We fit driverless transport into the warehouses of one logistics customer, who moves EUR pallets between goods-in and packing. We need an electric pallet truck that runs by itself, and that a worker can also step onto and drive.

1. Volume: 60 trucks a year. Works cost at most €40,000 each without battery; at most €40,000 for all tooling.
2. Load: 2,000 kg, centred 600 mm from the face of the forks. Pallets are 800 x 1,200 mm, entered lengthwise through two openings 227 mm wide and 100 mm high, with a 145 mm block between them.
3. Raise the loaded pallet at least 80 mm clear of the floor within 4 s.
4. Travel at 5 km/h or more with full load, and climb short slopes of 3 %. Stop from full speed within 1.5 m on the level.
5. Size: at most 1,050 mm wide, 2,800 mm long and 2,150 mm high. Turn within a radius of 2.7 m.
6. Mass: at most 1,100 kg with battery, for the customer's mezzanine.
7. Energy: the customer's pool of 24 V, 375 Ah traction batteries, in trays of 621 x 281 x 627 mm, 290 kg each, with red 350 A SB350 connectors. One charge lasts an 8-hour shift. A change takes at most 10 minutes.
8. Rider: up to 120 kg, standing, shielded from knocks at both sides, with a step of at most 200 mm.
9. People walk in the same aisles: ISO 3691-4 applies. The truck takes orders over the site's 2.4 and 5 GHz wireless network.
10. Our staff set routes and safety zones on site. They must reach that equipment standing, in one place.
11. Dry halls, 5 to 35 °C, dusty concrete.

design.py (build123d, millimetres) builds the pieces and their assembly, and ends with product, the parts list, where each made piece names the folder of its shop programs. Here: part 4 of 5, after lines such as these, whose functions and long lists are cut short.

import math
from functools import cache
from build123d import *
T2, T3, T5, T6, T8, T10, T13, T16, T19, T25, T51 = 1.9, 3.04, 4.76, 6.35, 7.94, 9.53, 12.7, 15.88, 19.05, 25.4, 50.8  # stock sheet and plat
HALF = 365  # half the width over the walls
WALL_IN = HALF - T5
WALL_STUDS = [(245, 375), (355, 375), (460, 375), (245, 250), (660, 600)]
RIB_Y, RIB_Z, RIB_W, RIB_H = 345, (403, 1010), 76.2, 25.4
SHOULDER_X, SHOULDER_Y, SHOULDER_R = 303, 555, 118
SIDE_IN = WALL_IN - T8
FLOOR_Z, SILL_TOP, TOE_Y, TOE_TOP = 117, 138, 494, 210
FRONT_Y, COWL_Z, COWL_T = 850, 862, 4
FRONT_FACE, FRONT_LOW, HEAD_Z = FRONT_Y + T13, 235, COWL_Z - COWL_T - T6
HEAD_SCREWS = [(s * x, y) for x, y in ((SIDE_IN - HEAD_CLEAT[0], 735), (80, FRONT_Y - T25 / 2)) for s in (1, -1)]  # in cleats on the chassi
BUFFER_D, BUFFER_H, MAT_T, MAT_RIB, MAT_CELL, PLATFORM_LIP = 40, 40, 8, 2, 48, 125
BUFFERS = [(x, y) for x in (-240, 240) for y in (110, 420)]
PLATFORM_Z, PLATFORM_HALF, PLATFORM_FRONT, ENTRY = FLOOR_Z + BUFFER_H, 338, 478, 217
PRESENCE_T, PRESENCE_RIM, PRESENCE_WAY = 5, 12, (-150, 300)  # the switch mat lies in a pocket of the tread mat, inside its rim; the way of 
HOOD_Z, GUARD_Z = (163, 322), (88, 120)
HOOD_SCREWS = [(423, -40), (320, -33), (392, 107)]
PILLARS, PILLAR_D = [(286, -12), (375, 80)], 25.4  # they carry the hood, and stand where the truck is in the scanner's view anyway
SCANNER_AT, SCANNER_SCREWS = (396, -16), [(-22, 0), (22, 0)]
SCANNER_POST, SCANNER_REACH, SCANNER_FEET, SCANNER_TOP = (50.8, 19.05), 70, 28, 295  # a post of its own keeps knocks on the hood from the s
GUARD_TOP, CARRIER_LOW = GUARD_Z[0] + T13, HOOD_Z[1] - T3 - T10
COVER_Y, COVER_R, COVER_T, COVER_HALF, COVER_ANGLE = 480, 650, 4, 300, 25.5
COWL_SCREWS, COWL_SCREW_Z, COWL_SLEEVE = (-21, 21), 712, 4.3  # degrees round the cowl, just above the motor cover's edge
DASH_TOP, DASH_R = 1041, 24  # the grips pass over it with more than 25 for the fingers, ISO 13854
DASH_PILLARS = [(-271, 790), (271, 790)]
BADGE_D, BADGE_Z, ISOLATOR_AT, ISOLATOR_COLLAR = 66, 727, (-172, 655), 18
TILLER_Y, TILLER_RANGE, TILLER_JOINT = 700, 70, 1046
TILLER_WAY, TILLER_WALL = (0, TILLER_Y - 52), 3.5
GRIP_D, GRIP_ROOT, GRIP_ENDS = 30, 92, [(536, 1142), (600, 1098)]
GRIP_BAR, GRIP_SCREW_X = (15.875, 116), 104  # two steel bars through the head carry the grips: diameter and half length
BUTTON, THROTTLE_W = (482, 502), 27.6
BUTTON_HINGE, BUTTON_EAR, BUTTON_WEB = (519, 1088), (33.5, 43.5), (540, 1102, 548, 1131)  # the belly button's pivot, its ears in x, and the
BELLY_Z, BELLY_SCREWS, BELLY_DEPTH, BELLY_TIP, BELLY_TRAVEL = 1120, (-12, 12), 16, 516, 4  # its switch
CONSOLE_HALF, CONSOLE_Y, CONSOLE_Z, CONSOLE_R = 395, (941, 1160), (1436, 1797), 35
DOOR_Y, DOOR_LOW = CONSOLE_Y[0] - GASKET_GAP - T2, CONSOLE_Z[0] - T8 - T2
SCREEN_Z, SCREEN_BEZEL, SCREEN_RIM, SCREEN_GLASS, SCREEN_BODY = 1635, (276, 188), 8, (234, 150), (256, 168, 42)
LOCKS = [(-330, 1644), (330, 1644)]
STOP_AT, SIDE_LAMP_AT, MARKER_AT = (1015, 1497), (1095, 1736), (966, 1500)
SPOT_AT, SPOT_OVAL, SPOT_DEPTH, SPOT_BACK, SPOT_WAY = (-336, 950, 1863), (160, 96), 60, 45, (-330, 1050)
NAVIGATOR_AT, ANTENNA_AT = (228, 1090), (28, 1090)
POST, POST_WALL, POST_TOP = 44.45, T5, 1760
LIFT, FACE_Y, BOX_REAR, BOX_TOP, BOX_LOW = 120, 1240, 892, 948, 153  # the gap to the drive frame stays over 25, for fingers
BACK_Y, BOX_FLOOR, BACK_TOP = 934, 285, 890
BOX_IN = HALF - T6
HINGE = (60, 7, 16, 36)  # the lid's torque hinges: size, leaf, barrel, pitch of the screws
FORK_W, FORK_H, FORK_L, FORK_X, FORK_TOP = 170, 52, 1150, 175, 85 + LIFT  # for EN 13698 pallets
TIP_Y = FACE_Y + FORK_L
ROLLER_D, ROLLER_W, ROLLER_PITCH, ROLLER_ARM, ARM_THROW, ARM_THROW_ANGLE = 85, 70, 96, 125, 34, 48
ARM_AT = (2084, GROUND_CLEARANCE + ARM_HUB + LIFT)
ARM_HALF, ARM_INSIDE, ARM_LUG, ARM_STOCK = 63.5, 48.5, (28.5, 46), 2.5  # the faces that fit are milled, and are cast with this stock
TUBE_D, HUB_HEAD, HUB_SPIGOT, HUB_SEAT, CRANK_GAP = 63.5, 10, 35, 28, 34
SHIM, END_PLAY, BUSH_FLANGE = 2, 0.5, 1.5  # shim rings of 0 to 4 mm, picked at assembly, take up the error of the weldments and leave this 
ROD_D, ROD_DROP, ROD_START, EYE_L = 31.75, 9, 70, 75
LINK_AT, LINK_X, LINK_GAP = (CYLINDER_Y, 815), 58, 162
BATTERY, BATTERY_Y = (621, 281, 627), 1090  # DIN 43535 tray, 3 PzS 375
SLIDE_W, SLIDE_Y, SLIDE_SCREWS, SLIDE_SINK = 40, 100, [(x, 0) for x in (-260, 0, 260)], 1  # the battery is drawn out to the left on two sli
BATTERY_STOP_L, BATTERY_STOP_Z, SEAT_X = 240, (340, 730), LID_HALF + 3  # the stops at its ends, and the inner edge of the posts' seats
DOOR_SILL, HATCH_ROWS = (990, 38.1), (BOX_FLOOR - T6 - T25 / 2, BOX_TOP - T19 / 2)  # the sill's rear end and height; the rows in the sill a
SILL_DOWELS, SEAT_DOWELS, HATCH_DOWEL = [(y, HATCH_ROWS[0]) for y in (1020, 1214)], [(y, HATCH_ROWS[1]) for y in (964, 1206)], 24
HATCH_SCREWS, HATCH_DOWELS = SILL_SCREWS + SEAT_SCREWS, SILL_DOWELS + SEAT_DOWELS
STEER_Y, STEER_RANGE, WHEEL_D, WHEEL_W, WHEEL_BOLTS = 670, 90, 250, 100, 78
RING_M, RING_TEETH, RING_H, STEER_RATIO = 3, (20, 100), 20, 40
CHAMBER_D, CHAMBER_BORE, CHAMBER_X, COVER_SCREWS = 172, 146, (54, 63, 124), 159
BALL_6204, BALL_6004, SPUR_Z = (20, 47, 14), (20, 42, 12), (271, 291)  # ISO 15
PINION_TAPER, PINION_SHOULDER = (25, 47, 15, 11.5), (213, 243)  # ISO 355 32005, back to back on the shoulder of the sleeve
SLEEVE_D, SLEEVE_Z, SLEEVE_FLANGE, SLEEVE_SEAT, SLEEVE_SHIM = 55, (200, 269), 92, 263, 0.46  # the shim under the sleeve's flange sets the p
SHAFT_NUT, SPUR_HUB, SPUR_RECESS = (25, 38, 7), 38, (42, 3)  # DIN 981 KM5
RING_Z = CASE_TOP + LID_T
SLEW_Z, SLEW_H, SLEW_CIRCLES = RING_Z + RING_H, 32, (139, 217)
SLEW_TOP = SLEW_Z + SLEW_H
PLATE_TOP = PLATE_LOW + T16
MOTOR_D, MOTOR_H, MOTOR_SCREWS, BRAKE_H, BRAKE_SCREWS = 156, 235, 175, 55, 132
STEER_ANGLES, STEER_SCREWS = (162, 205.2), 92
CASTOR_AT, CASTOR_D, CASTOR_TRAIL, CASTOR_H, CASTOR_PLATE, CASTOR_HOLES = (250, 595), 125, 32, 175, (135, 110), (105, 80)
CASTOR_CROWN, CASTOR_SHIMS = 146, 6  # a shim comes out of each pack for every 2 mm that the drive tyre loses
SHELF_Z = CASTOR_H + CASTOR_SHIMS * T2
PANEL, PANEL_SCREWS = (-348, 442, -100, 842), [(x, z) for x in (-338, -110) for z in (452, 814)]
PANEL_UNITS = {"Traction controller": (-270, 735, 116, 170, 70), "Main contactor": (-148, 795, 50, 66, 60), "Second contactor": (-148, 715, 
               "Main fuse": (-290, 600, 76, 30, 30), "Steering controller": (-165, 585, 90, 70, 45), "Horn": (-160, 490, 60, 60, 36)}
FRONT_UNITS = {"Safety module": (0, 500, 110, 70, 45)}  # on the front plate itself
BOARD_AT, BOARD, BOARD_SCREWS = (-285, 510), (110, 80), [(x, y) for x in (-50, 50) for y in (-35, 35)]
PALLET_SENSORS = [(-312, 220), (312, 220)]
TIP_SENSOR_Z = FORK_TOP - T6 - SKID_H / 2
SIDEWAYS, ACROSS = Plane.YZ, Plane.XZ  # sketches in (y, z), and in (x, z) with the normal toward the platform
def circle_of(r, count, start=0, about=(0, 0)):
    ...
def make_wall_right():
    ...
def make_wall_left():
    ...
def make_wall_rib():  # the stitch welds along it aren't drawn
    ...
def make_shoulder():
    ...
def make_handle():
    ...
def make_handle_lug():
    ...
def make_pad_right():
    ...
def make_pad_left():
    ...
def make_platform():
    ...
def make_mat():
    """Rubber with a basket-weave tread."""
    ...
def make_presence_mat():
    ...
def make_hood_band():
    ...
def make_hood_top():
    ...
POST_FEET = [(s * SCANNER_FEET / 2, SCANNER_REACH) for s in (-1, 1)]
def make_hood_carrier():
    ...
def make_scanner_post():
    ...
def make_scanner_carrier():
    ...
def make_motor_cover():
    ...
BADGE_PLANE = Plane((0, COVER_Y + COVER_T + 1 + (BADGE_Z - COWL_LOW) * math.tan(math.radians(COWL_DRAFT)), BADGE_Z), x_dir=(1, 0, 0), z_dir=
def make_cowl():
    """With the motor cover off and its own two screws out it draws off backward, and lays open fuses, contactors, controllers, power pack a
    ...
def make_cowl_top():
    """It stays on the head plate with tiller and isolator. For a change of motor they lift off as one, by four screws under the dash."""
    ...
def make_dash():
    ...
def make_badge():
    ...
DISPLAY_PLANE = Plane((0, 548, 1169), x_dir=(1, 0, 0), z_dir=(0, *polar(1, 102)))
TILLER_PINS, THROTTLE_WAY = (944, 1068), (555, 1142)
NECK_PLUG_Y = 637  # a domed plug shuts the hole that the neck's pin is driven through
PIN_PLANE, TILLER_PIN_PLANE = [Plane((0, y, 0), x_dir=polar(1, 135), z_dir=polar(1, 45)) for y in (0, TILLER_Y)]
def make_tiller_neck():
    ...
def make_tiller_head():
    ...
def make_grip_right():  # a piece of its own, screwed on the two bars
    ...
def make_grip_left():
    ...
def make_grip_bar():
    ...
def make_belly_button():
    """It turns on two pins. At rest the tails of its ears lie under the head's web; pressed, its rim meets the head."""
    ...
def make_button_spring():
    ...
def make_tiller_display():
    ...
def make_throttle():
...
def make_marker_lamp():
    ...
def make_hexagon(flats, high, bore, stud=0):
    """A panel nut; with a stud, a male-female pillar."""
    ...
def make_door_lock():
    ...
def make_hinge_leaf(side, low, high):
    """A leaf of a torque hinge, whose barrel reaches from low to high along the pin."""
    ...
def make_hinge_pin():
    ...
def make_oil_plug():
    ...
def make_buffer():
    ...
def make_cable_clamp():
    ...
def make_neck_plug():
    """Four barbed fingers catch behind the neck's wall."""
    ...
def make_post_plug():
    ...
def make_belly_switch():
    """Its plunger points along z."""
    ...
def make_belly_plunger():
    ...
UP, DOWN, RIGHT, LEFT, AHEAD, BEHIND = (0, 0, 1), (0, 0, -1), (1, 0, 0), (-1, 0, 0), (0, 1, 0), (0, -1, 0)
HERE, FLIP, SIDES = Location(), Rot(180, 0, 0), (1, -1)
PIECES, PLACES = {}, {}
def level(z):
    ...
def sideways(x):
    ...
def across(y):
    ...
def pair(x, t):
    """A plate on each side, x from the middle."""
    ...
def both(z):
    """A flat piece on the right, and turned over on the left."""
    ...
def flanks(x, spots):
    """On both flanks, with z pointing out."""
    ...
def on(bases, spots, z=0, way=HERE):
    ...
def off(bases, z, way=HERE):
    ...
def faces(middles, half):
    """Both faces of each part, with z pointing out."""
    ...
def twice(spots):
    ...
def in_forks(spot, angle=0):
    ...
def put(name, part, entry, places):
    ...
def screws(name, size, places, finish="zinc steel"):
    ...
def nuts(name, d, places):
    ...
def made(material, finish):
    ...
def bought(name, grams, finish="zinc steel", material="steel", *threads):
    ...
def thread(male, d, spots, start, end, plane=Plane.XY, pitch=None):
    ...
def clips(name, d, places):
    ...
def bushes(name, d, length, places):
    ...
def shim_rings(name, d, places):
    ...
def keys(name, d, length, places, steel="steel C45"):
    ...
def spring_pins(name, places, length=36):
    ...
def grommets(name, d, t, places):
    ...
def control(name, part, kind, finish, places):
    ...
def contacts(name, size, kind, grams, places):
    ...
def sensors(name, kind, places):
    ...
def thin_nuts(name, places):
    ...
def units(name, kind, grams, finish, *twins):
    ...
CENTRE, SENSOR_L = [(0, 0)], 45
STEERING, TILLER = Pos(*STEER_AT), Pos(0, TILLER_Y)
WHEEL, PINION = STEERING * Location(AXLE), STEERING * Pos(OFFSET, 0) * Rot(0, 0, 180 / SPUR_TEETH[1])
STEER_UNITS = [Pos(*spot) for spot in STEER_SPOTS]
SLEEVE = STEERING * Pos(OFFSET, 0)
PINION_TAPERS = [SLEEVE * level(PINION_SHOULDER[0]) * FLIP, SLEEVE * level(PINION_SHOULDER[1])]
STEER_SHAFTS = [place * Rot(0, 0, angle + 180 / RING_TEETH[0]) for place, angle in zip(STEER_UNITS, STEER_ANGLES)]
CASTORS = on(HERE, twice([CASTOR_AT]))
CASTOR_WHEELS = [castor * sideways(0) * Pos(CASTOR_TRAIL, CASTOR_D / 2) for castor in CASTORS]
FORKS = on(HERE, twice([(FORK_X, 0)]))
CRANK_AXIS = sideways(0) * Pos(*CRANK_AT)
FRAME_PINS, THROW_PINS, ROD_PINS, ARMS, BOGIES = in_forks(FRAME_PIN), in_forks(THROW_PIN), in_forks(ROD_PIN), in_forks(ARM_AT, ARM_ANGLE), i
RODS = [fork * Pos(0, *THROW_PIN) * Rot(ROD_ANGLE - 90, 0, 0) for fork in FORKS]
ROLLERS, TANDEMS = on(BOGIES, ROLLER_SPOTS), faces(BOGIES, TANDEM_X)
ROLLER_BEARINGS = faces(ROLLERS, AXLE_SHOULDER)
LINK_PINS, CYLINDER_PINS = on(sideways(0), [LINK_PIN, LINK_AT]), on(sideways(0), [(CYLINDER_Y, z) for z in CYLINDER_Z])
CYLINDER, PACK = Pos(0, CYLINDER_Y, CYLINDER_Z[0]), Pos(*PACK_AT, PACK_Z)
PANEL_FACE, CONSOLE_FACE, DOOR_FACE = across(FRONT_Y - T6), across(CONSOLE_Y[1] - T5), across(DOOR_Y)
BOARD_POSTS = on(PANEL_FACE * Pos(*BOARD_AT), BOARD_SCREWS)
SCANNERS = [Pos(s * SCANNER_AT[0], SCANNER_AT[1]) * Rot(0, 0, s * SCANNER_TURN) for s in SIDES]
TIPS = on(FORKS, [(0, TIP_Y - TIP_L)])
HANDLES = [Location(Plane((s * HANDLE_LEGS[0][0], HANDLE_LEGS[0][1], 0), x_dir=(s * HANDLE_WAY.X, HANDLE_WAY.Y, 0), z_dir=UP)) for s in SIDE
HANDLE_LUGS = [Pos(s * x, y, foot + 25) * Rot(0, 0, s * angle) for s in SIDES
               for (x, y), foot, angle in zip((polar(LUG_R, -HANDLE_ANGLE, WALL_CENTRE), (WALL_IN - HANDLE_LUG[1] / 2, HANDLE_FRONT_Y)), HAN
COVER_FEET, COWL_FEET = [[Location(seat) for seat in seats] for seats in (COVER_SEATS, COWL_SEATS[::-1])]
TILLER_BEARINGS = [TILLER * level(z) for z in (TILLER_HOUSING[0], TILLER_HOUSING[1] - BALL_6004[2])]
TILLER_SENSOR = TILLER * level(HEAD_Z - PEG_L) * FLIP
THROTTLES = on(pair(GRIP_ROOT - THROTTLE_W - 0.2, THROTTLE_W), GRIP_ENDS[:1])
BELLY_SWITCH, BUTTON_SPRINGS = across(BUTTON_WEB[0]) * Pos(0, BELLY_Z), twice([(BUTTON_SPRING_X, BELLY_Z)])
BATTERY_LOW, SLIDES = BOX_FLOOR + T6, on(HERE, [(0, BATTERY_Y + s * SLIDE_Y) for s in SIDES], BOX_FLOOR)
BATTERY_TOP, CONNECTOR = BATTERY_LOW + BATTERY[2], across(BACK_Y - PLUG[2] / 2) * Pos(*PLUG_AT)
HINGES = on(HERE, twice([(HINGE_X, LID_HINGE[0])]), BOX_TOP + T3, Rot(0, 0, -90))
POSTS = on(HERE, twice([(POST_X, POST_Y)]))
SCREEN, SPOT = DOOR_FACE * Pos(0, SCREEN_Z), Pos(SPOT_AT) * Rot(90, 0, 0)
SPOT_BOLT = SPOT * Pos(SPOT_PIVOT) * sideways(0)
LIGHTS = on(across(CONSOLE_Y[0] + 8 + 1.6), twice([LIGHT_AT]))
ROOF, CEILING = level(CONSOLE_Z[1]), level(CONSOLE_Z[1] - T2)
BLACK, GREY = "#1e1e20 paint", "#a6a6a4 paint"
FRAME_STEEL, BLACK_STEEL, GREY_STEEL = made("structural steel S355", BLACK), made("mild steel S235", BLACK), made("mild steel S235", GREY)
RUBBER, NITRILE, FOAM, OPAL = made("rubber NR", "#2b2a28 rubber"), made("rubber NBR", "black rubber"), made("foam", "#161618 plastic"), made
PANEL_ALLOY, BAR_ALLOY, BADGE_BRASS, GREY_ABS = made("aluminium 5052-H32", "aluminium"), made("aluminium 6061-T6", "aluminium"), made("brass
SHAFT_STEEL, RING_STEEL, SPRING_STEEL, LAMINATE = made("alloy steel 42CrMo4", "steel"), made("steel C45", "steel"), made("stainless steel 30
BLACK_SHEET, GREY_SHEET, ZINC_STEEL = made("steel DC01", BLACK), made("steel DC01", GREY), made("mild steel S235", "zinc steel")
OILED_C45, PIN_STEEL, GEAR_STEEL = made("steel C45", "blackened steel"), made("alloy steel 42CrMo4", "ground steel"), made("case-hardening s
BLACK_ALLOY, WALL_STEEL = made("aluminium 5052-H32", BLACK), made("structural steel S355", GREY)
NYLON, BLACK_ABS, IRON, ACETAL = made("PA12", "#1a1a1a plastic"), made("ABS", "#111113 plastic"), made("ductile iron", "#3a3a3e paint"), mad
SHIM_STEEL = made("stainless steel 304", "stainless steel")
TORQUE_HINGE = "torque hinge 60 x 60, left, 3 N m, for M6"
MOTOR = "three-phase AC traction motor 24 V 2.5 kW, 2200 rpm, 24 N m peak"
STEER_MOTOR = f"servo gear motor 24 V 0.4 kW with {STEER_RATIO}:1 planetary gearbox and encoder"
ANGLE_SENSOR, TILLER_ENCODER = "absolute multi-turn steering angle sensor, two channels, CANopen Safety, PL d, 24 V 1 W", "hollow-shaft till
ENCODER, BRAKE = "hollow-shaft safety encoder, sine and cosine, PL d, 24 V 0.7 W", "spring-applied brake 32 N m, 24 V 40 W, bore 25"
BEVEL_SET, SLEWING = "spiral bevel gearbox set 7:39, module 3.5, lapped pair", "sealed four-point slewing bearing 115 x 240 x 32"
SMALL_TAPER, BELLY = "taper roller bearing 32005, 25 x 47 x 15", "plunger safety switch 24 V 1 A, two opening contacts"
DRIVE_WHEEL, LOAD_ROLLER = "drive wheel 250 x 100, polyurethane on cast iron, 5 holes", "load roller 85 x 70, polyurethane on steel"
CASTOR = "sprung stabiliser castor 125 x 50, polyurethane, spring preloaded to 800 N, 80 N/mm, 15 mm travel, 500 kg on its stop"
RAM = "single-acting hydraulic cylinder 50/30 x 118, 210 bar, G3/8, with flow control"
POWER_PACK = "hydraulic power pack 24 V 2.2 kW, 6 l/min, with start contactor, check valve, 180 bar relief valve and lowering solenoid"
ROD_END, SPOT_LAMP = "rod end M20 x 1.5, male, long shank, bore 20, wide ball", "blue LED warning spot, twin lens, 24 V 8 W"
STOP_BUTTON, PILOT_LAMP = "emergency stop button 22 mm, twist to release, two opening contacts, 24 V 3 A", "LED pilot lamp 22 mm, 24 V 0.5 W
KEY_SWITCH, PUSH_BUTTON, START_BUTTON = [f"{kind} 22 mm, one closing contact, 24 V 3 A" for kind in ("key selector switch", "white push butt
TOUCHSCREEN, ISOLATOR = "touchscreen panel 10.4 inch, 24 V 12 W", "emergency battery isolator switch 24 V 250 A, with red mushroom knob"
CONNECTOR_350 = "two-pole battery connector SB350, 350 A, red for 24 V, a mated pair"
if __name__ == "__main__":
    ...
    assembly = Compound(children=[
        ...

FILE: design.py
        *put("Crown washer", make_crown_washer(), ZINC_STEEL, WHEEL * level(CROWN_X[1])),  # Crown washer
        *screws("Crown screw", "ISO4017 M12x25", WHEEL * level(CROWN_X[1] + T5)),  # Crown screw
        *put("Side gasket", make_side_gasket(), NITRILE, WHEEL * level(CHAMBER_X[2])),  # Side gasket
        *put("Side cover", make_side_cover(), FRAME_STEEL, WHEEL * level(CHAMBER_X[2] + SIDE_GASKET[1])),  # Side cover
        *screws("Side cover screw", "ISO4762 M6x20", on(WHEEL, SIDE_BOLTS, CHAMBER_X[2] + SIDE_GASKET[1] + T8)),  # Side cover screw
        *put("Oil plug", make_oil_plug(), bought("taper screw plug DIN906 M10x1, steel, hexagon socket 5", 4, "zinc steel", "steel", thread(True, 10, CENTRE, 0, -8, pitch=1)), [WHEEL * Pos(*DRAIN, CHAMBER_X[2] + SIDE_GASKET[1] + T8), STEERING * sideways(FILLER[0] - 0.5) * Pos(*FILLER[1:])]),  # Oil plug
        *put("Breather", make_breather(), bought("gearbox breather M10x1 with baffle and sintered filter, brass", 14, "brass", "brass", thread(True, 10, CENTRE, 0, -8, pitch=1)), STEERING * Pos(*BREATHER_AT, RING_Z)),  # Breather
        *put("Wheel centre", make_wheel_centre(), bought(DRIVE_WHEEL, 7400, "dark grey paint", "cast iron"), WHEEL),  # Wheel centre
        *put("Drive tyre", make_tread(200, WHEEL_D, WHEEL_W, 8), bought(DRIVE_WHEEL, 2200, "#4a3a28 plastic", "polyurethane"), WHEEL),  # Drive tyre
        *screws("Wheel bolt", "ISO4017 M12x25", on(WHEEL, circle_of(WHEEL_BOLTS / 2, 5), HUB_X[0] - 12, FLIP)),  # Wheel bolt
        *put("Pinion shim", make_pinion_shim(), SHIM_STEEL, SLEEVE * level(SLEEVE_SEAT)),  # Pinion shim
        *put("Pinion sleeve", make_pinion_sleeve(), OILED_C45, SLEEVE),  # Pinion sleeve
        *screws("Sleeve screw", "ISO10642 M6x16", on(SLEEVE, SLEEVE_SCREWS, SLEEVE_Z[1])),  # Sleeve screw
        *put("Bevel pinion", make_bevel_pinion(), bought(BEVEL_SET, 430, "steel", "steel", thread(True, SHAFT_NUT[0], CENTRE, PINION_END, NUT_Z - 2, pitch=1.5)), PINION),  # Bevel pinion
        *put("Pinion bearing inner", make_taper_rings(*PINION_TAPER)[0], bought(SMALL_TAPER, 74, "ground steel", "bearing steel 100Cr6"), PINION_TAPERS),  # Pinion bearing inner
        *put("Pinion bearing outer", make_taper_rings(*PINION_TAPER)[1], bought(SMALL_TAPER, 38, "ground steel", "bearing steel 100Cr6"), PINION_TAPERS),  # Pinion bearing outer
        *put("Bearing spacer", make_bearing_spacer(), OILED_C45, PINION * level(PINION_SHOULDER[0])),  # Bearing spacer
        *put("Spur wheel", make_spur_wheel(), GEAR_STEEL, PINION),  # Spur wheel
        *keys("Spur key", PINION_TAPER[0], SPUR_KEY[1], PINION * level(SPUR_KEY[0])),  # Spur key
        *put("Pinion nut", make_shaft_nut(), bought("self-locking slotted shaft nut, all-metal, M25 x 1.5, sizes of DIN 981 KM5", 28, "steel", "steel", thread(False, SHAFT_NUT[0], CENTRE, 0, SHAFT_NUT[2], pitch=1.5)), PINION * level(NUT_Z)),  # Pinion nut
        *put("Ring gear", make_ring_gear(), RING_STEEL, STEERING * level(RING_Z)),  # Ring gear
        *put("Slewing inner ring", make_slewing_inner(), bought(SLEWING, 3100, "steel"), STEERING * level(SLEW_Z)),  # Slewing inner ring
        *put("Slewing outer ring", make_slewing_outer(), bought(SLEWING, 4100, "steel", "steel", thread(False, 8, SLEW_SCREWS, SLEW_H, 4)), STEERING * level(SLEW_Z)),  # Slewing outer ring
        *put("Slewing dowel", make_dowel(24), {"bought": "ISO2338 8x24"}, on(STEERING, SLEW_DOWELS, SLEW_TOP - 12)),  # Slewing dowel
        *screws("Ring gear screw", "ISO4762 M8x50", on(STEERING, SLEW_BOLTS, SLEW_TOP - 4 - 8.6)),  # Ring gear screw
        *screws("Slewing screw", "ISO4762 M8x35", on(STEERING, SLEW_SCREWS, PLATE_TOP)),  # Slewing screw
        # Traction motor, brake and steering
        *put("Motor stator", make_motor_stator(), bought(MOTOR, 16500, "aluminium", "steel", thread(False, 6, BRAKE_BOLTS, MOTOR_TOP, MOTOR_TOP - 16)), STEERING),  # Motor stator
        *put("Motor rotor", make_motor_rotor(), bought(MOTOR, 9500, "steel"), STEERING),  # Motor rotor
        *screws("Motor screw", "ISO4762 M8x25", on(STEERING, circle_of(MOTOR_SCREWS / 2, 4, 45), PLATE_TOP + 12)),  # Motor screw
        *put("Motor pinion", make_motor_pinion(), GEAR_STEEL, STEERING),  # Motor pinion
        *keys("Motor key", 18, 20, STEERING * level(sum(SPUR_Z) / 2)),  # Motor key
        *clips("Motor clip", 18, STEERING * level(SPUR_Z[0] - 1) * FLIP),  # Motor clip
        *keys("Brake key", 25, 20, STEERING * level(MOTOR_TOP + 14)),  # Brake key
        *put("Brake disc", make_brake_disc(), bought(BRAKE, 415, "blackened steel"), STEERING * level(MOTOR_TOP)),  # Brake disc
        *put("Brake body", make_brake_body(), bought(BRAKE, 3785, "zinc steel", "steel", thread(False, 4, ENCODER_SCREWS, BRAKE_H, BRAKE_H - 10)), STEERING * level(MOTOR_TOP)),  # Brake body
        *screws("Brake screw", "ISO4762 M6x65", on(STEERING, BRAKE_BOLTS, ENCODER_Z)),  # Brake screw
        *put("Encoder case", make_sensor_case(58, 22, 18, ENCODER_SCREWS, 4), bought(ENCODER, 130, "black plastic", "aluminium"), STEERING * level(ENCODER_Z)),  # Encoder case
        *put("Encoder hub", make_sensor_hub(12, 22), bought(ENCODER, 25, "steel", "steel", thread(False, 3, [(0, 25.5)], 6, 9, ACROSS)), STEERING * level(ENCODER_Z)),  # Encoder hub
        *screws("Encoder set screw", "ISO4026 M3x4", STEERING * level(ENCODER_Z + 25.5) * across(-10)),  # Encoder set screw
        *screws("Encoder screw", "ISO4762 M4x10", on(STEERING, ENCODER_SCREWS, ENCODER_Z + 3)),  # Encoder screw
        *put("Steering motor", make_flanged_case(*STEER_CASES[0]), bought(STEER_MOTOR, 4600, BLACK), STEER_UNITS[0]),  # Steering motor
        *put("Steering shaft", make_output_shaft(), bought(STEER_MOTOR, 400, "steel"), STEER_SHAFTS[0]),  # Steering shaft
        *put("Angle sensor", make_flanged_case(*STEER_CASES[1]), bought(ANGLE_SENSOR, 650, "aluminium", "aluminium"), STEER_UNITS[1]),  # Angle sensor
        *put("Sensor shaft", make_output_shaft(), bought(ANGLE_SENSOR, 400, "steel"), STEER_SHAFTS[1]),  # Sensor shaft
        *put("Steering pinion", make_steering_pinion(), GEAR_STEEL, STEER_SHAFTS),  # Steering pinion
        *keys("Steering key", 20, 20, off(STEER_SHAFTS, RING_Z + RING_H / 2)),  # Steering key
        *clips("Steering clip", 20, off(STEER_SHAFTS, RING_Z - 2, FLIP)),  # Steering clip
        *screws("Steering screw", "ISO4762 M8x20", on(STEER_UNITS, circle_of(STEER_SCREWS / 2, 4, 45), PLATE_TOP + 8)),  # Steering screw
        # Castors
        *put("Castor plate", make_castor_plate(), bought(CASTOR, 1700), CASTORS),  # Castor plate
        *put("Castor fork", make_castor_fork(), bought(CASTOR, 1500), CASTORS),  # Castor fork
        *put("Castor wheel", make_tread(20.1, CASTOR_D, 50, 8), bought(CASTOR, 1700, "#4a3a28 plastic", "polyurethane"), CASTOR_WHEELS),  # Castor wheel
        *put("Castor shim", make_castor_shim(), made("steel DC01", "zinc steel"), [shim for k in range(CASTOR_SHIMS) for shim in off(CASTORS, SHELF_Z - (k + 1) * T2)]),  # Castor shim
        *screws("Castor screw", "ISO4762 M10x35", on(CASTORS, CASTOR_SCREWS, CASTOR_H - 8, FLIP)),  # Castor screw
        # Load frame
        *put("Box back", make_box_back(), FRAME_STEEL, across(BACK_Y + T13)),  # Box back
        *put("Box floor", make_box_floor(), FRAME_STEEL, level(BOX_FLOOR - T6)),  # Box floor
        *put("Box front", make_box_front(), FRAME_STEEL, across(FACE_Y)),  # Box front
        *put("Box side", make_box_side(), FRAME_STEEL, sideways(BOX_IN)),  # Box side
        *put("Box side left", make_box_side_left(), FRAME_STEEL, sideways(-HALF)),  # Box side left
        *put("Post seat", make_post_seat(), FRAME_STEEL, level(HATCH_ROWS[1])),  # Post seat
        *put("Post seat left", make_post_seat_left(), FRAME_STEEL, both(HATCH_ROWS[1])[1]),  # Post seat left
        *put("Battery stop", make_battery_stop(), BLACK_STEEL, on(across(BATTERY_Y), twice([(POST_X, z) for z in BATTERY_STOP_Z]))),  # Battery stop
        *put("Battery slide", make_battery_slide(), ACETAL, SLIDES),  # Battery slide
        *screws("Slide screw", "ISO10642 M5x12", on(SLIDES, SLIDE_SCREWS, T6 - SLIDE_SINK)),  # Slide screw
        *put("Fork", make_fork(), FRAME_STEEL, FORKS),  # Fork
        *put("Fork tip", make_fork_tip(), FRAME_STEEL, off(TIPS, FORK_TOP - T6)),  # Fork tip
        *put("Tip skid", make_tip_skid(), FRAME_STEEL, TIPS),  # Tip skid
        *put("Pivot doubler", make_pivot_doubler(), FRAME_STEEL, [fork * plate for fork in FORKS for plate in pair(FORK_IN - T13, T13)]),  # Pivot doubler
        *put("Outer cheek", make_outer_cheek(), FRAME_STEEL, pair(FORK_OUT, T13)),  # Outer cheek
        *put("Inner cheek", make_inner_cheek(), FRAME_STEEL, pair(FORK_OUT - FORK_W - T13, T13)),  # Inner cheek
        *put("Link lug", make_link_lug(), FRAME_STEEL, on(pair(LINK_GAP / 2, T13), [LINK_AT], 0, Rot(0, 0, 180))),  # Link lug
        *put("Door sill", make_door_sill(), FRAME_STEEL, sideways(-BOX_IN)),  # Door sill
        *put("Door dowel", make_dowel(HATCH_DOWEL), {"bought": f"ISO2338 8x{HATCH_DOWEL}"}, on(sideways(-HALF), HATCH_DOWELS)),  # Door dowel
        *sensors("Pallet sensor", "diffuse reflex sensor M12, PNP, 24 V 0.5 W", on(across(FACE_Y - SENSOR_L), PALLET_SENSORS)),  # Pallet sensor
        *thin_nuts("Pallet sensor nut", on(across(FACE_Y - T6), PALLET_SENSORS)),  # Pallet sensor nut
        *sensors("Tip sensor", "fork-tip photocell M12 with background suppression, range 400, PNP, 24 V 0.5 W", on(across(TIP_Y - 1 - SENSOR_L), twice([(FORK_X, TIP_SENSOR_Z)]))),  # Tip sensor
        *thin_nuts("Tip sensor nut", on(across(TIP_Y - T6), twice([(FORK_X, TIP_SENSOR_Z)]))),  # Tip sensor nut
        *grommets("Box grommet", 24, T13, across(BACK_Y) * Pos(POST_X, POST_HOLES[0])),  # Box grommet
        *grommets("Seat grommet", 24, T19, POSTS[0] * Pos(*POST_WAY, BOX_TOP - T19) * FLIP),  # Seat grommet
        # Lift linkage
        *put("Torque tube", make_torque_tube(), FRAME_STEEL, CRANK_AXIS),  # Torque tube
        *put("Tube hub", make_tube_hub(), FRAME_STEEL, faces([CRANK_AXIS], TUBE_HALF)),  # Tube hub
        *put("Crank plate", make_crank_plate(), FRAME_STEEL, [*pair(FORK_X - CRANK_GAP / 2 - T13, T13), *pair(FORK_X + CRANK_GAP / 2, T13)]),  # Crank plate
        *bushes("Hub bush", 25, 21.5, faces([CRANK_AXIS], TUBE_HALF + HUB_HEAD)),  # Hub bush
        *put("Inner hub bush", make_wrapped_bush_bush(), bought("wrapped composite bush 25 x 28 x 20", 18.73, "tin-plated steel", "mild steel strip with sintered bronze and PTFE lining"), faces([CRANK_AXIS], TUBE_HALF + HUB_HEAD - 20.5 - WRAPPED_BUSH_L)),  # Inner hub bush
        *shim_rings("Hub shim", 25, faces([CRANK_AXIS], FORK_OUT - SHIM)),  # Hub shim
        *shim_rings("Shaft shim", 25, faces([CRANK_AXIS], FORK_OUT + T13)),  # Shaft shim
        *put("Cross shaft", make_cross_shaft(), PIN_STEEL, CRANK_AXIS),  # Cross shaft
        *put("Shaft washer", make_shaft_washer(), ZINC_STEEL, faces([CRANK_AXIS], SHAFT_HALF)),  # Shaft washer
        *screws("Shaft screw", "ISO4762 M10x20", faces([CRANK_AXIS], SHAFT_HALF + T5)),  # Shaft screw
        *put("Crank pin", make_crank_pin(), PIN_STEEL, [*FRAME_PINS, *THROW_PINS]),  # Crank pin
        *shim_rings("Crank shim", 20, faces([*FRAME_PINS, *THROW_PINS], CRANK_GAP / 2 - SHIM)),  # Crank shim
        *clips("Crank clip", 20, faces([*FRAME_PINS, *THROW_PINS], PINS["crank"][1] + CLIP_PLAY)),  # Crank clip
        *put("Link arm", make_link_arm(), FRAME_STEEL, pair(LINK_X, T19)),  # Link arm
        *put("Link tube", make_link_tube(), FRAME_STEEL, sideways(0) * Pos((Vector(LINK_PIN) + Vector(LINK_AT)) / 2)),  # Link tube
        *bushes("Link bush", 20, 16.5, faces(LINK_PINS, LINK_X + T19)),  # Link bush
        *put("Link pin", make_link_pin(), PIN_STEEL, LINK_PINS),  # Link pin
        *shim_rings("Link shim", 20, faces(LINK_PINS, LINK_GAP / 2 - SHIM)),  # Link shim
        *shim_rings("Clip shim", 20, faces(LINK_PINS, LINK_GAP / 2 + T13)),  # Clip shim
        *clips("Link clip", 20, faces(LINK_PINS, PINS["link"][1] + CLIP_PLAY)),  # Link clip
        *put("Cylinder barrel", make_cylinder_barrel(), bought(RAM, 2900, BLACK), CYLINDER),  # Cylinder barrel
        *put("Piston rod", make_piston_rod(), bought(RAM, 1700, "chrome"), CYLINDER),  # Piston rod
        *put("Cylinder pin", make_cylinder_pin(), PIN_STEEL, CYLINDER_PINS),  # Cylinder pin
        *clips("Cylinder clip", 25, faces(CYLINDER_PINS, PINS["cylinder"][1] + CLIP_PLAY)),  # Cylinder clip
        *sensors("Lift switch", "inductive proximity switch M12, PNP, 24 V 0.3 W", on(sideways(SWITCH_X + SENSOR_L), LIFT_SWITCHES)),  # Lift switch
        *thin_nuts("Lift switch nut", on(sideways(LINK_GAP / 2 + T13), LIFT_SWITCHES)),  # Lift switch nut
        *put("Power pack", make_power_pack(), bought(POWER_PACK, 11500, "dark grey paint", "steel", thread(False, 10, PACK_HOLES, *PACK_DEPTH, ACROSS)), PACK),  # Power pack
        *put("Oil tank", make_oil_tank(), bought(POWER_PACK, 1500, "#e6e2d0 plastic", "HDPE"), PACK),  # Oil tank
        *screws("Pack screw", "ISO4762 M10x30", on(across(FRONT_FACE), PACK_SCREWS, 0, FLIP)),  # Pack screw
        # Rods, roller arms and bogies
        *put("Rod end ball", make_rod_ball(), bought(ROD_END, 95, "chrome"), THROW_PINS),  # Rod end ball
        *put("Rod end", make_rod_end(), bought(ROD_END, 270, "zinc steel", "steel", thread(True, 20, CENTRE, 36, ROD_START + 30, pitch=1.5)), RODS),  # Rod end
        *put("Rod nut", make_hexagon(30, 10, 20), {"bought": "ISO4035 M20x1.5", "finish": "zinc steel"}, off(RODS, ROD_START - 10)),  # Rod nut
        *put("Push rod", make_push_rod(), {**FRAME_STEEL, "threads": thread(False, 20, CENTRE, ROD_START, ROD_START + 36, pitch=1.5)}, RODS),  # Push rod
        *put("Rod eye", make_rod_eye(), FRAME_STEEL, in_forks(ROD_PIN, ROD_ANGLE)),  # Rod eye
        *bushes("Eye bush", 20, 21.5, faces(ROD_PINS, T51 / 2)),  # Eye bush
        *put("Rod pin", make_rod_pin(), PIN_STEEL, ROD_PINS),  # Rod pin
        *clips("Rod clip", 20, faces(ROD_PINS, PINS["rod"][1] + CLIP_PLAY)),  # Rod clip
        *put("Roller arm", make_roller_arm(), IRON, ARMS),  # Roller arm
        *bushes("Pivot bush", 20, 21.5, faces(ARMS, ARM_HALF)),  # Pivot bush
        *put("Arm pin", make_arm_pin(), PIN_STEEL, ARMS),  # Arm pin
        *clips("Arm clip", 20, faces(in_forks(ARM_AT), PINS["arm"][1] + CLIP_PLAY)),  # Arm clip
        *put("Bogie pin", make_bogie_pin(), PIN_STEEL, faces(in_forks(BOGIE_AT, ARM_ANGLE), 0)),  # Bogie pin
        *spring_pins("Bogie spring pin", [arm * Pos(ROLLER_ARM, 0, s * ARM_SPRING_PIN) * across(0) for arm in ARMS for s in SIDES]),  # Bogie spring pin
        *put("Tandem plate", make_tandem_plate(), made("structural steel S355", "zinc steel"), TANDEMS),  # Tandem plate
        *bushes("Tandem bush", 20, 11.5, off(TANDEMS, T10)),  # Tandem bush
        *put("Roller axle", make_roller_axle(), OILED_C45, ROLLERS),  # Roller axle
        *screws("Axle screw", "ISO10642 M10x25", on(TANDEMS, ROLLER_SPOTS, T10)),  # Axle screw
        *put("Roller core", make_roller_core(), bought(LOAD_ROLLER, 720, "steel"), ROLLERS),  # Roller core
        *put("Roller tread", make_tread(60, ROLLER_D, ROLLER_W, 4), bought(LOAD_ROLLER, 240, "#4a3a28 plastic", "polyurethane"), ROLLERS),  # Roller tread
        *put("Roller bearing inner", make_ball_rings(*BALL_6204)[0], {"bought": "BEARING 6204"}, ROLLER_BEARINGS),  # Roller bearing inner
        *put("Roller bearing outer", make_ball_rings(*BALL_6204)[1], {"bought": "BEARING 6204"}, ROLLER_BEARINGS),  # Roller bearing outer
        # Electrical panel
        *put("Panel", make_panel(), PANEL_ALLOY, across(FRONT_Y)),  # Panel
        *screws("Panel screw", "ISO4762 M6x16", on(PANEL_FACE, PANEL_SCREWS)),  # Panel screw
        *units("Traction controller", "AC motor controller 24 V 350 A, CAN", 1700, "black plastic"),  # Traction controller
        *units("Main contactor", "contactor 24 V 250 A with mirror contact, coil 8 W with varistor", 460, "black plastic", "Second contactor"),  # Main contactor
        *units("Branch fuses", "two-way holder with a common stud and MIDI fuses, 15 A and 50 A, 32 V", 70, "light grey plastic"),  # Branch fuses
        *units("Main fuse", "bolt-down fuse 250 A in its holder", 110, "light grey plastic"),  # Main fuse

        *units("Steering controller", "servo controller 24 V 50 A, CAN, with its own logic supply and two-channel safe torque off", 450, "aluminium"),  # Steering controller
        *units("Horn", "horn 24 V 20 W", 200, "black plastic"),  # Horn
        *screws("Unit screw", "ISO4762 M5x10", on(PANEL_FACE, [spot for unit in PANEL_UNITS.values() for spot in ears(*unit)], 5)),  # Unit screw
        *put("Board standoff", make_hexagon(5.5, 10, 3, 6), bought("hexagon standoff M3 x 10, male-female", 2, "nickel", "brass", thread(True, 3, CENTRE, 0, -6), thread(False, 3, CENTRE, 10, 2)), BOARD_POSTS),  # Board standoff
        *put("Driver board", make_driver_board(), LAMINATE, PANEL_FACE * Pos(*BOARD_AT, 10)),  # Driver board
        *screws("Board screw", "ISO4762 M3x6", off(BOARD_POSTS, 11.6)),  # Board screw
        *units("Safety module", "safe input, output, speed and ramp monitor module, PL e, CANopen Safety, six outputs 4 A, 24 V 4 W", 350, "#e0c010 plastic"),  # Safety module
        *screws("Module screw", "ISO4762 M5x12", on(across(FRONT_Y), ears(*FRONT_UNITS["Safety module"]), 5)),  # Module screw
        # Platform
        *put("Buffer", make_buffer(), bought("rubber buffer mount 40 x 40 M8, stud 23 mm and tapped hole, 40 Shore", 100, "black rubber", "rubber", thread(True, 8, CENTRE, 0, -23), thread(False, 8, CENTRE, BUFFER_H, BUFFER_H - 8)), on(HERE, BUFFERS, FLOOR_Z)),  # Buffer
        *nuts("Buffer nut", 8, on(HERE, BUFFERS, FLOOR_Z - T6, FLIP)),  # Buffer nut
        *put("Platform", make_platform(), BLACK_STEEL, level(PLATFORM_Z)),  # Platform
        *screws("Platform screw", "ISO10642 M8x12", on(HERE, BUFFERS, PLATFORM_Z + T6)),  # Platform screw
        *grommets("Platform grommet", 12, T6, Pos(*PRESENCE_WAY, PLATFORM_Z) * FLIP),  # Platform grommet
        *put("Presence mat", make_presence_mat(), bought("pressure-sensitive safety mat ISO 13856-1, cut to shape, 5 mm, four wires, trips at 300 N, 24 V 0.1 W", 1100, "black rubber", "rubber NBR"), level(PLATFORM_Z + T6)),  # Presence mat
        *put("Mat", make_mat(), RUBBER, level(PLATFORM_Z + T6)),  # Mat
        # Walls and corner housings
        *put("Wall right", make_wall_right(), WALL_STEEL, HERE),  # Wall right
        *put("Wall left", make_wall_left(), WALL_STEEL, HERE),  # Wall left
        *put("Wall rib", make_wall_rib(), GREY_STEEL, on(HERE, twice([(WALL_IN - RIB_H / 2, RIB_Y)]), RIB_Z[0])),  # Wall rib
        *put("Shoulder", make_shoulder(), GREY_SHEET, [Pos(SHOULDER_X, 0), Pos(-WALL_IN, 0)]),  # Shoulder
        *put("Handle lug", make_handle_lug(), GREY_STEEL, HANDLE_LUGS),  # Handle lug
        *put("Handle", make_handle(), BLACK_STEEL, HANDLES),  # Handle
        *put("Pad right", make_pad_right(), FOAM, HERE),  # Pad right
        *put("Pad left", make_pad_left(), FOAM, HERE),  # Pad left
        *put("Wall stud", make_turned((0, 0), (4.5, 0), (4.5, 1), (4, 1), (4, 20), (0, 20)), bought("weld stud M8 x 20, ISO 13918 PT, steel 4.8, copper plated", 6.6, "copper", "mild steel S235", thread(True, 8, CENTRE, 2, 20)), off(flanks(WALL_IN, WALL_STUDS), 0, FLIP)),  # Wall stud
        *nuts("Wall nut", 8, off(flanks(SIDE_IN, WALL_STUDS), 0, FLIP)),  # Wall nut
        *put("Pillar", make_pillar(), BLACK_STEEL, on(HERE, twice(PILLARS), GUARD_TOP)),  # Pillar
        *screws("Pillar screw", "ISO4762 M12x35", on(HERE, twice(PILLARS), GUARD_Z[0], FLIP)),  # Pillar screw
        *put("Hood carrier", make_hood_carrier(), BLACK_STEEL, both(CARRIER_LOW + T10 / 2)),  # Hood carrier
        *put("Scanner post", make_scanner_post(), BLACK_STEEL, SCANNERS),  # Scanner post
        *screws("Scanner post screw", "ISO4762 M8x30", on(SCANNERS, POST_FEET, GUARD_Z[0], FLIP)),  # Scanner post screw
        *put("Scanner carrier", make_scanner_carrier(), BLACK_STEEL, off(SCANNERS, SCANNER_TOP)),  # Scanner carrier
        *put("Scanner", make_scanner(), bought("safety laser scanner 275 degrees, PL d, 24 V 7 W, with levelling bracket", 1200, "#18181a plastic", "aluminium", thread(False, 5, SCANNER_SCREWS, 0, -14)), off(SCANNERS, SCANNER_TOP)),  # Scanner
        *screws("Scanner screw", "ISO10642 M5x16", on(SCANNERS, SCANNER_SCREWS, SCANNER_TOP + T6)),  # Scanner screw
        *put("Hood band", make_hood_band(), BLACK_STEEL, both((sum(HOOD_Z) - T3) / 2)),  # Hood band
        *put("Hood top", make_hood_top(), BLACK_STEEL, both(HOOD_Z[1] - T3 / 2)),  # Hood top
        *screws("Hood screw", "ISO7380 M6x12", on(HERE, twice(HOOD_SCREWS), HOOD_Z[1])),  # Hood screw
        # Head plate and covers
        *put("Head plate", make_head_plate(), FRAME_STEEL, level(HEAD_Z)),  # Head plate
        *grommets("Head grommet", 12, T6, Pos(*TILLER_WAY, HEAD_Z) * FLIP),  # Head grommet
        *screws("Head screw", "ISO10642 M8x30", on(HERE, HEAD_SCREWS, HEAD_Z + T6)),  # Head screw
        *put("Peg", make_peg(), BLACK_STEEL, Pos(PEG_R, TILLER_Y, HEAD_Z - PEG_L)),  # Peg
        *put("Spring post", make_spring_post(), BLACK_STEEL, Pos(*SPRING_PEG, HEAD_Z - SPRING_POST[1])),  # Spring post
        *put("Motor cover", make_motor_cover(), GREY_ABS, HERE),  # Motor cover
        *put("Cover lug", make_cover_lug(), BLACK_STEEL, COVER_FEET),  # Cover lug
        *put("Cover sleeve", make_ring(6.4, 9, 0, COVER_T + 0.1), bought("steel spacer sleeve 6.4 x 9 x 4.1", 1), COVER_FEET),  # Cover sleeve
        *put("Cover washer", make_ring(6.4, 12, 0, 1.6), {"bought": "ISO7089 M6", "finish": GREY}, off(COVER_FEET, COVER_T + 0.1)),  # Cover washer
        *screws("Cover screw", "ISO7380 M6x16", off(COVER_FEET, COVER_T + 1.7), GREY),  # Cover screw
        *put("Cowl", make_cowl(), BLACK_ABS, HERE),  # Cowl
        *put("Cowl sleeve", make_ring(6.4, 9, 0, COWL_SLEEVE), bought(f"steel spacer sleeve 6.4 x 9 x {COWL_SLEEVE}", 1), COWL_FEET),  # Cowl sleeve
        *put("Cowl washer", make_ring(6.4, 12, 0, 1.6), {"bought": "ISO7089 M6", "finish": "blackened steel"}, off(COWL_FEET, COWL_SLEEVE)),  # Cowl washer
        *screws("Cowl screw", "ISO7380 M6x16", off(COWL_FEET, COWL_SLEEVE + 1.6), "blackened steel"),  # Cowl screw
        *put("Cowl top", make_cowl_top(), BLACK_ABS, HERE),  # Cowl top
        *put("Badge", make_badge(), BADGE_BRASS, Location(BADGE_PLANE)),  # Badge
        *put("Isolator knob", make_operator((ISOLATOR_COLLAR, 0), (ISOLATOR_COLLAR, 10), (9, 12), (9, 30), (27, 32), (27, 40, 6), (0, 46), reach=20), bought(ISOLATOR, 25, "#c8201a plastic", "plastic", thread(True, 22, CENTRE, 0, -20, pitch=1.5)), Pos(*ISOLATOR_AT, HEAD_Z + T6)),  # Isolator knob
        *contacts("Isolator", (60, 50, 70), ISOLATOR, 420, Pos(*ISOLATOR_AT, HEAD_Z)),  # Isolator
        *put("Dash pillar", make_hexagon(10, DASH_TOP - COWL_T - COWL_Z, 6, 10), bought("hexagon standoff M6 x 175, male-female", 115, "zinc steel", "steel", thread(True, 6, CENTRE, 0, -10), thread(False, 6, CENTRE, 175, 157)), on(HERE, DASH_PILLARS, COWL_Z)),  # Dash pillar
        *put("Dash", make_dash(), BLACK_ABS, HERE),  # Dash
        *put("Dash washer", make_ring(6.4, 18, 0, 1.6), bought("large plain washer 6.4 x 18 x 1.6, ISO 7093", 2.8, "blackened steel"), on(HERE, DASH_PILLARS, DASH_TOP)),  # Dash washer
        *screws("Dash screw", "ISO7380 M6x16", on(HERE, DASH_PILLARS, DASH_TOP + 1.6), "blackened steel"),  # Dash screw
        # Tiller
        *put("Tiller housing", make_tiller_housing(), BAR_ALLOY, TILLER),  # Tiller housing
        *screws("Housing screw", "ISO4762 M6x16", on(HERE, TILLER_SCREWS, TILLER_FLANGE)),  # Housing screw
        *put("Tiller bearing inner", make_ball_rings(*BALL_6004)[0], {"bought": "BEARING 6004"}, TILLER_BEARINGS),  # Tiller bearing inner
        *put("Tiller bearing outer", make_ball_rings(*BALL_6004)[1], {"bought": "BEARING 6004"}, TILLER_BEARINGS),  # Tiller bearing outer
        *put("Tiller shaft", make_tiller_shaft(), OILED_C45, TILLER),  # Tiller shaft
        *clips("Tiller clip", 20, faces([TILLER * level(sum(TILLER_HOUSING) / 2)], (TILLER_HOUSING[1] - TILLER_HOUSING[0]) / 2)),  # Tiller clip
        *put("Tiller lever", make_tiller_lever(), ZINC_STEEL, TILLER * level(LEVER_Z)),  # Tiller lever
        *put("Lever dowel", make_turned((0, 0), (2.4, 0), (3.04, 0.6), (3.04, 12), (3, 13), (3, 22), (1.9, 22), (1.9, 24), (3, 24), (3, 25.4), (2.4, 26), (0, 26)), bought("grooved spring anchor pin DIN 1469, 6 x 26, with neck", 5.6), TILLER * Pos(-LEVER_PIN, 0, LEVER_Z)),  # Lever dowel
        *spring_pins("Tiller pin", [TILLER * Location(PIN_PLANE) * Pos(0, LEVER_Z + T13 / 2), across(TILLER_Y) * Pos(0, TILLER_PINS[0])]),  # Tiller pin
        *spring_pins("Head pin", TILLER * Location(PIN_PLANE) * Pos(0, TILLER_PINS[1]), 55),  # Head pin
        *put("Centring spring", make_centring_spring(), SPRING_STEEL, Location(Plane(SPRING_ENDS[0], z_dir=LEFT))),  # Centring spring
        *put("Tiller sensor", make_sensor_case(44, 18, 26, [(PEG_R, 0)], 6), bought(TILLER_ENCODER, 70, "black plastic", "plastic"), TILLER_SENSOR),  # Tiller sensor
        *put("Tiller sensor hub", make_sensor_hub(20, 18), bought(TILLER_ENCODER, 25, "steel", "steel", thread(False, 3, [(0, 21.5)], 10, 13, ACROSS)), TILLER_SENSOR),  # Tiller sensor hub
        *screws("Sensor set screw", "ISO4026 M3x4", TILLER_SENSOR * level(21.5) * across(-14)),  # Sensor set screw
        *screws("Tiller sensor screw", "ISO4762 M6x12", TILLER_SENSOR * Pos(PEG_R, 0, 3)),  # Tiller sensor screw
        *put("Tiller neck", make_tiller_neck(), NYLON, HERE),  # Tiller neck
        *put("Neck plug", make_neck_plug(), {**bought("domed snap-in plug for an 8 mm hole, nickel-plated spring steel", 0.9, "nickel", "spring steel"), "flexible": True}, across(NECK_PLUG_Y) * Pos(0, TILLER_PINS[0])),  # Neck plug
        *put("Tiller head", make_tiller_head(), NYLON, HERE),  # Tiller head
        *put("Grip right", make_grip_right(), NYLON, HERE),  # Grip right
        *put("Grip left", make_grip_left(), NYLON, HERE),  # Grip left
        *put("Grip bar", make_grip_bar(), OILED_C45, on(sideways(0), GRIP_ENDS)),  # Grip bar
        *screws("Grip screw", "ISO4762 M4x16", [Pos(s * GRIP_SCREW_X, y, z - GRIP_D / 2 + 4) * FLIP for s in SIDES for y, z in GRIP_ENDS], "blackened steel"),  # Grip screw
        *put("Throttle", make_throttle(), bought("Hall thumb throttle, spring-centred, for a 22 mm bar, 5 V", 45, "#2a2a2c plastic", "plastic", thread(False, 4, [(0, THROTTLE_W / 2)], 11.2, 21, ACROSS)), THROTTLES),  # Throttle
        *screws("Throttle screw", "ISO4026 M4x8", off(on(THROTTLES, CENTRE, THROTTLE_W / 2), 0, across(-19))),  # Throttle screw
        *put("Belly switch", make_belly_switch(), bought(BELLY, 22, "black plastic", "plastic"), BELLY_SWITCH),  # Belly switch
        *put("Belly plunger", make_belly_plunger(), bought(BELLY, 3, "black plastic", "plastic"), BELLY_SWITCH),  # Belly plunger
        *screws("Belly switch screw", "TAPPING 2.9x25", on(BELLY_SWITCH, [(x, 0) for x in BELLY_SCREWS], BELLY_DEPTH)),  # Belly switch screw
        *put("Button spring", make_button_spring(), SPRING_STEEL, on(across(BUTTON_WEB[0]), BUTTON_SPRINGS)),  # Button spring
        *spring_pins("Button pin", flanks(BUTTON_EAR[0] + 12.5, [BUTTON_HINGE]), 24),  # Button pin
        *put("Belly button", make_belly_button(), made("PA12", "#d8321c plastic"), HERE),  # Belly button
        *put("Tiller display", make_tiller_display(), bought("tiller keypad and display with CAN processor, 24 V 2 W", 160, "#8e9092 plastic", "plastic"), Location(DISPLAY_PLANE)),  # Tiller display
        # Battery: with its plug pulled and the left door off, it slides out sideways onto a changing trolley
        *put("Battery", make_battery(), bought("lead-acid traction battery 24 V 375 Ah, 3 PzS, in steel tray, with central water filling", 290000, "dark grey paint", "lead"), Pos(0, BATTERY_Y, BATTERY_LOW)),  # Battery
        *put("Battery door", make_battery_door(), FRAME_STEEL, sideways(-HALF)),  # Battery door
        *screws("Battery door screw", "ISO7380 M8x20", flanks(HALF, HATCH_SCREWS)[len(HATCH_SCREWS):], "blackened steel"),  # Battery door screw
        *put("Battery socket", make_connector_half(), bought(CONNECTOR_350, 360, "#c8201a plastic", "PC"), CONNECTOR),  # Battery socket
        *put("Battery plug", make_connector_half(), bought(CONNECTOR_350, 360, "#c8201a plastic", "PC"), CONNECTOR * FLIP),  # Battery plug
        *screws("Plug screw", "ISO4762 M6x45", on(CONNECTOR, PLUG_SCREWS, PLUG[2] / 2)),  # Plug screw
        *put("Cable clamp", make_cable_clamp(), bought("twin cable clamp DIN 3015-3, group 2, for 12 mm cables, with cover plate", 55, "black plastic", "PA6"), across(BACK_Y) * Pos(*CABLE_CLAMP)),  # Cable clamp
        *screws("Cable clamp screw", "ISO4762 M8x35", across(BACK_Y) * Pos(*CABLE_CLAMP, 27)),  # Cable clamp screw
        *put("Box top", make_box_top(), BLACK_ALLOY, level(BOX_TOP)),  # Box top
        *put("Battery lid", make_battery_lid(), BLACK_ALLOY, HERE),  # Battery lid
        *put("Hinge base", make_hinge_leaf(-1, -30, 7.2), bought(TORQUE_HINGE, 101.4, "black powder coated", "zinc die-cast"), HINGES),  # Hinge base
        *put("Hinge pin", make_hinge_pin(), bought(TORQUE_HINGE, 23.4, "stainless steel", "stainless steel 303"), HINGES),  # Hinge pin
        *put("Hinge leaf", make_hinge_leaf(1, 7.4, 30), bought(TORQUE_HINGE, 83, "black powder coated", "zinc die-cast"), HINGES),  # Hinge leaf
        *screws("Hinge screw", "ISO10642 M6x20", on(HERE, sum(HINGE_HOLES, []), BOX_TOP + T3 + HINGE[1] + 0.32), "blackened steel"),  # Hinge screw
        *nuts("Hinge nut", 6, on(HERE, sum(HINGE_HOLES, []), BOX_TOP, FLIP)),  # Hinge nut
        *screws("Box top screw", "ISO7380 M8x20", on(HERE, LID_SCREWS, BOX_TOP + T3), "blackened steel"),  # Box top screw
        # Console
        *put("Post", make_post(), BLACK_STEEL, POSTS),  # Post
        *put("Rivet nut", make_turned((4.5, 0), (7, 0), (5.5, -1.5), (5.5, -18.5), (4, -18.5), (4, -10.5), (4.5, -10)), bought("blind rivet nut M8, countersunk head, sheet 3.5-6, steel", 7, "zinc steel", "steel", thread(False, 8, CENTRE, -10.5, -18.5)), [post * seat for post in POSTS for seat in RIVET_SEATS]),  # Rivet nut
        *put("Post foot", make_post_foot(), BLACK_STEEL, off(POSTS, BOX_TOP)),  # Post foot
        *screws("Post screw", "ISO4762 M10x25", on(POSTS, FOOT_SCREWS, POST_LOW), "blackened steel"),  # Post screw
        *put("Post plug", make_post_plug(), bought("ribbed plug for square tube 44 x 44", 9, "black plastic", "LDPE"), off(POSTS, POST_TOP)),  # Post plug
        *put("Console band", make_console_band(), made("steel DC01", "#55555a paint"), HERE),  # Console band
        *put("Console back", make_console_back(), made("mild steel S235", "#55555a paint"), across(CONSOLE_Y[1])),  # Console back
        *put("Console bezel", make_console_bezel(), BLACK_STEEL, across(CONSOLE_Y[0] + T3)),  # Console bezel
        *put("Weld nut", make_hexagon(14, 6.5, 8), bought("weld nut DIN 929 M8", 5, "steel", "mild steel S235", thread(False, 8, CENTRE, 0, 6.5)), on(across(CONSOLE_Y[0] + T3), LOCKS, 0, FLIP)),  # Weld nut
        *screws("Console screw", "ISO4762 M8x25", on(CONSOLE_FACE, twice([(POST_X, z) for z in CONSOLE_BOLTS]))),  # Console screw
        *grommets("Console grommet", 24, T5 + POST_WALL, CONSOLE_FACE * Pos(POST_X, POST_HOLES[1])),  # Console grommet
        *grommets("Spot grommet", 12.3, 4, ROOF * Pos(*SPOT_WAY)),  # Spot grommet
        *put("Light standoff", make_ring(3, 4.2, 0, 8), {"bought": "STANDOFF M3x8", "finish": "blackened steel"}, on(LIGHTS, LIGHT_SCREWS, 9.6, FLIP)),  # Light standoff
        *put("Light board", make_light_board(), made("FR4", "white plastic"), LIGHTS),  # Light board
        *screws("Light screw", "ISO4762 M3x6", on(LIGHTS, LIGHT_SCREWS, 0, FLIP)),  # Light screw
        *put("Light lens", make_light_lens(), OPAL, [across(CONSOLE_Y[0]), across(CONSOLE_Y[0]) * Rot(0, 180, 0)]),  # Light lens
        *units("Computer", "fanless navigation computer 24 V 35 W", 1500, "aluminium"),  # Computer
        *units("Safety controller", "safety controller, PL e, 24 V 6 W", 600, "#e0c010 plastic"),  # Safety controller
        *units("Converter", "isolated DC converter 24 V to 24 V 150 W, with fuse", 450, "aluminium"),  # Converter
        *units("Radio", "wireless network client 24 V 4 W", 220, "light grey plastic"),  # Radio
        *units("Terminal strip", "plug-in terminal strip, 10 ways, 24 V 10 A", 60, "light grey plastic"),  # Terminal strip
        *screws("Console unit screw", "ISO4762 M4x10", on(CONSOLE_FACE, [spot for unit in CONSOLE_UNITS.values() for spot in ears(*unit)], 5)),  # Console unit screw
        *control("Stop button", make_operator((15, 0), (15, 26), (10, 26), (10, 36), (20, 38), (20, 48, 5), (0, 53)), STOP_BUTTON, "#d8321c plastic", flanks(CONSOLE_HALF + 2, [STOP_AT])),  # Stop button
        *put("Stop collar", make_turned((11.1, 0), (30, 0), (28, 40, 2), (23, 40), (23, 2), (11.1, 2)), bought("yellow guard collar for a 22 mm emergency stop", 15, "#f0c010 plastic", "plastic"), flanks(CONSOLE_HALF, [STOP_AT])),  # Stop collar
        *contacts("Stop contacts", CONTACT_BLOCK, STOP_BUTTON, 35, flanks(CONSOLE_HALF - T2, [STOP_AT])),  # Stop contacts
        *control("Side lamp", make_operator((15, 0), (15, 14, 8), (0, 20)), PILOT_LAMP, "#c8d0ff plastic", flanks(CONSOLE_HALF, [SIDE_LAMP_AT])),  # Side lamp
        *contacts("Lamp block", CONTACT_BLOCK, PILOT_LAMP, 25, flanks(CONSOLE_HALF - T2, [SIDE_LAMP_AT])),  # Lamp block
        *put("Marker lamp", make_marker_lamp(), bought("LED side marker lamp 24 V 1 W", 30, "#f4f4ff plastic", "PC", thread(True, 12, CENTRE, 0, -12, pitch=1)), flanks(CONSOLE_HALF, [MARKER_AT])),  # Marker lamp
        *thin_nuts("Marker nut", off(flanks(CONSOLE_HALF - T2, [MARKER_AT]), 0, FLIP)),  # Marker nut
        *put("Spot bracket", make_spot_bracket(), BLACK_SHEET, ROOF * Pos(*SPOT_FOOT)),  # Spot bracket
        *screws("Spot screw", "ISO7380 M5x12", on(ROOF * Pos(*SPOT_FOOT), SPOT_SCREWS, T2)),  # Spot screw
        *nuts("Spot nut", 5, on(CEILING * Pos(*SPOT_FOOT), SPOT_SCREWS, 0, FLIP)),  # Spot nut
        *put("Spot lamp", make_spot_lamp(), bought(SPOT_LAMP, 520, "#14162a paint", "aluminium"), SPOT),  # Spot lamp
        *put("Spot lens", make_spot_lens(), bought(SPOT_LAMP, 25, "#2f6bff plastic", "PC"), on(SPOT, SPOT_LENSES)),  # Spot lens
        *screws("Spot bolt", "ISO4762 M6x60", SPOT_BOLT * level(SPOT_JAW + T2)),  # Spot bolt
        *nuts("Spot bolt nut", 6, SPOT_BOLT * FLIP * level(SPOT_JAW + T2)),  # Spot bolt nut
        *put("Navigator", make_navigator(), bought("navigation laser scanner 360 degrees, 24 V 6 W", 450, "#18181a plastic", "aluminium", thread(False, 5, NAVIGATOR_SCREWS, 0, 12)), ROOF * Pos(*NAVIGATOR_AT)),  # Navigator
        *screws("Navigator screw", "ISO4762 M5x10", on(CEILING * Pos(*NAVIGATOR_AT), NAVIGATOR_SCREWS, 0, FLIP)),  # Navigator screw
        *put("Antenna", make_turned((0, -12), (6, -12), (6, 0), (24, 0), (22, 18, 6), (0, 18)), bought("puck antenna 2.4 and 5 GHz", 50, "black plastic", "plastic", thread(True, 12, CENTRE, 0, -12, pitch=1)), ROOF * Pos(*ANTENNA_AT)),  # Antenna
        *thin_nuts("Antenna nut", CEILING * Pos(*ANTENNA_AT) * FLIP),  # Antenna nut
        *put("Door gasket", make_door_gasket(), FOAM, across(CONSOLE_Y[0])),  # Door gasket
        *put("Console door", make_console_door(), made("steel DC01", "#b8b8b6 paint"), HERE),  # Console door
        *put("Door bar", make_door_bar(), made("mild steel S235", "#55555a paint"), level(CONSOLE_Z[0] - T8)),  # Door bar
        *screws("Door screw", "ISO7380 M6x8", on(HERE, DOOR_SCREWS, DOOR_LOW, FLIP)),  # Door screw
        *put("Door lock", make_door_lock(), bought("shouldered screw lock M8, double-bit head", 20, "chrome", "zinc", thread(True, 8, CENTRE, DOOR_Y - CONSOLE_Y[0], -18)), on(DOOR_FACE, LOCKS)),  # Door lock
        *put("Screen", make_screen(), bought(TOUCHSCREEN, 1450, "#101014 plastic", "aluminium", thread(False, 4, SCREEN_SCREWS, -SCREEN_BODY[2], 10 - SCREEN_BODY[2])), SCREEN),  # Screen
        *put("Screen glass", make_screen_glass(), bought(TOUCHSCREEN, 130, "#dce8f6 plastic", "glass"), SCREEN),  # Screen glass
        *put("Screen clamp", make_screen_clamp(), made("steel DC01", "zinc steel"), [SCREEN, SCREEN * Rot(0, 0, 180)]),  # Screen clamp
        *screws("Screen screw", "ISO4762 M4x8", on(SCREEN, SCREEN_SCREWS, -SCREEN_BODY[2] - T2, FLIP)),  # Screen screw
        *control("Key switch", make_key_switch(), KEY_SWITCH, "#2a2a2c plastic", on(DOOR_FACE, CONTROLS[:2])),  # Key switch
        *control("Push button", make_operator(*BUTTON_FACE), PUSH_BUTTON, "#e8e8e8 plastic", on(DOOR_FACE, CONTROLS[2::2])),  # Push button
        *control("Start button", make_operator(*BUTTON_FACE), START_BUTTON, "#58e890 plastic", on(DOOR_FACE, CONTROLS[3:4])),  # Start button
        *contacts("Key contacts", CONTACT_BLOCK, KEY_SWITCH, 25, on(DOOR_FACE, CONTROLS[:2], -T2)),  # Key contacts
        *contacts("Button contacts", CONTACT_BLOCK, PUSH_BUTTON, 25, on(DOOR_FACE, CONTROLS[2::2], -T2)),  # Button contacts
        *contacts("Start contacts", CONTACT_BLOCK, START_BUTTON, 25, on(DOOR_FACE, CONTROLS[3:4], -T2)),  # Start contacts
    ])

    def each(*names, k=0, of=1):
        """The copies of these pieces, or the k-th of several equal shares of them."""
        return [f"{name}-{i + 1}" for name in names for i in range(len(PLACES[name])) if i * of // len(PLACES[name]) == k]

    def from_to(start, stop=None):
        """The pieces from one up to another, as they stand in the assembly."""
        names = list(PIECES)
        return names[names.index(start):stop and names.index(stop)]

    def joined(how, first, *others):
        """Joins the copies of one piece to those of others, share by share; a tuple counts as one piece."""
        a, joins = each(*first) if isinstance(first, tuple) else each(first), []
        for other in others:
            b = other if isinstance(other, list) else each(other)
            many = max(len(a), len(b))
            joins += [[a[i * len(a) // many], b[i * len(b) // many], how] for i in range(many)]
        return joins

    def come(way, travel, *names, **share):
        return [{"put": each(name, **share), "from": way, "travel": travel} for name in names]

    def together(way, travel, *names, **share):
        return [{"put": each(*names, **share), "from": way, "travel": travel}]

    def inward(travel, *names):
        """From the right for a right-hand copy, from the left for a left-hand one."""
        return [step for name in names for k, way in enumerate((RIGHT, LEFT)) for step in come(way, travel, name, k=k, of=2)]

    def axial(travel, *names, **share):
        """Each copy along its own axis."""
        steps = {}
        for name in names:
            for copy in each(name, **share):
                along = PLACES[name][int(copy.rpartition("-")[2]) - 1].z_axis.direction
                steps.setdefault((name, tuple(round(v, 5) + 0 for v in along)), []).append(copy)
        return [{"put": copies, "from": along, "travel": travel} for (_, along), copies in steps.items()]

    def first(name, **share):
        return [{"put": each(name, **share)}]

    def aside(name, way, travel, *steps):
        return [{"group": name, "steps": [step for some in steps for step in some]}, {"put": [f"@{name}"], "from": way, "travel": travel}]

    def by_path(copies, *moves):
        return [{"put": copies, "path": moves}]
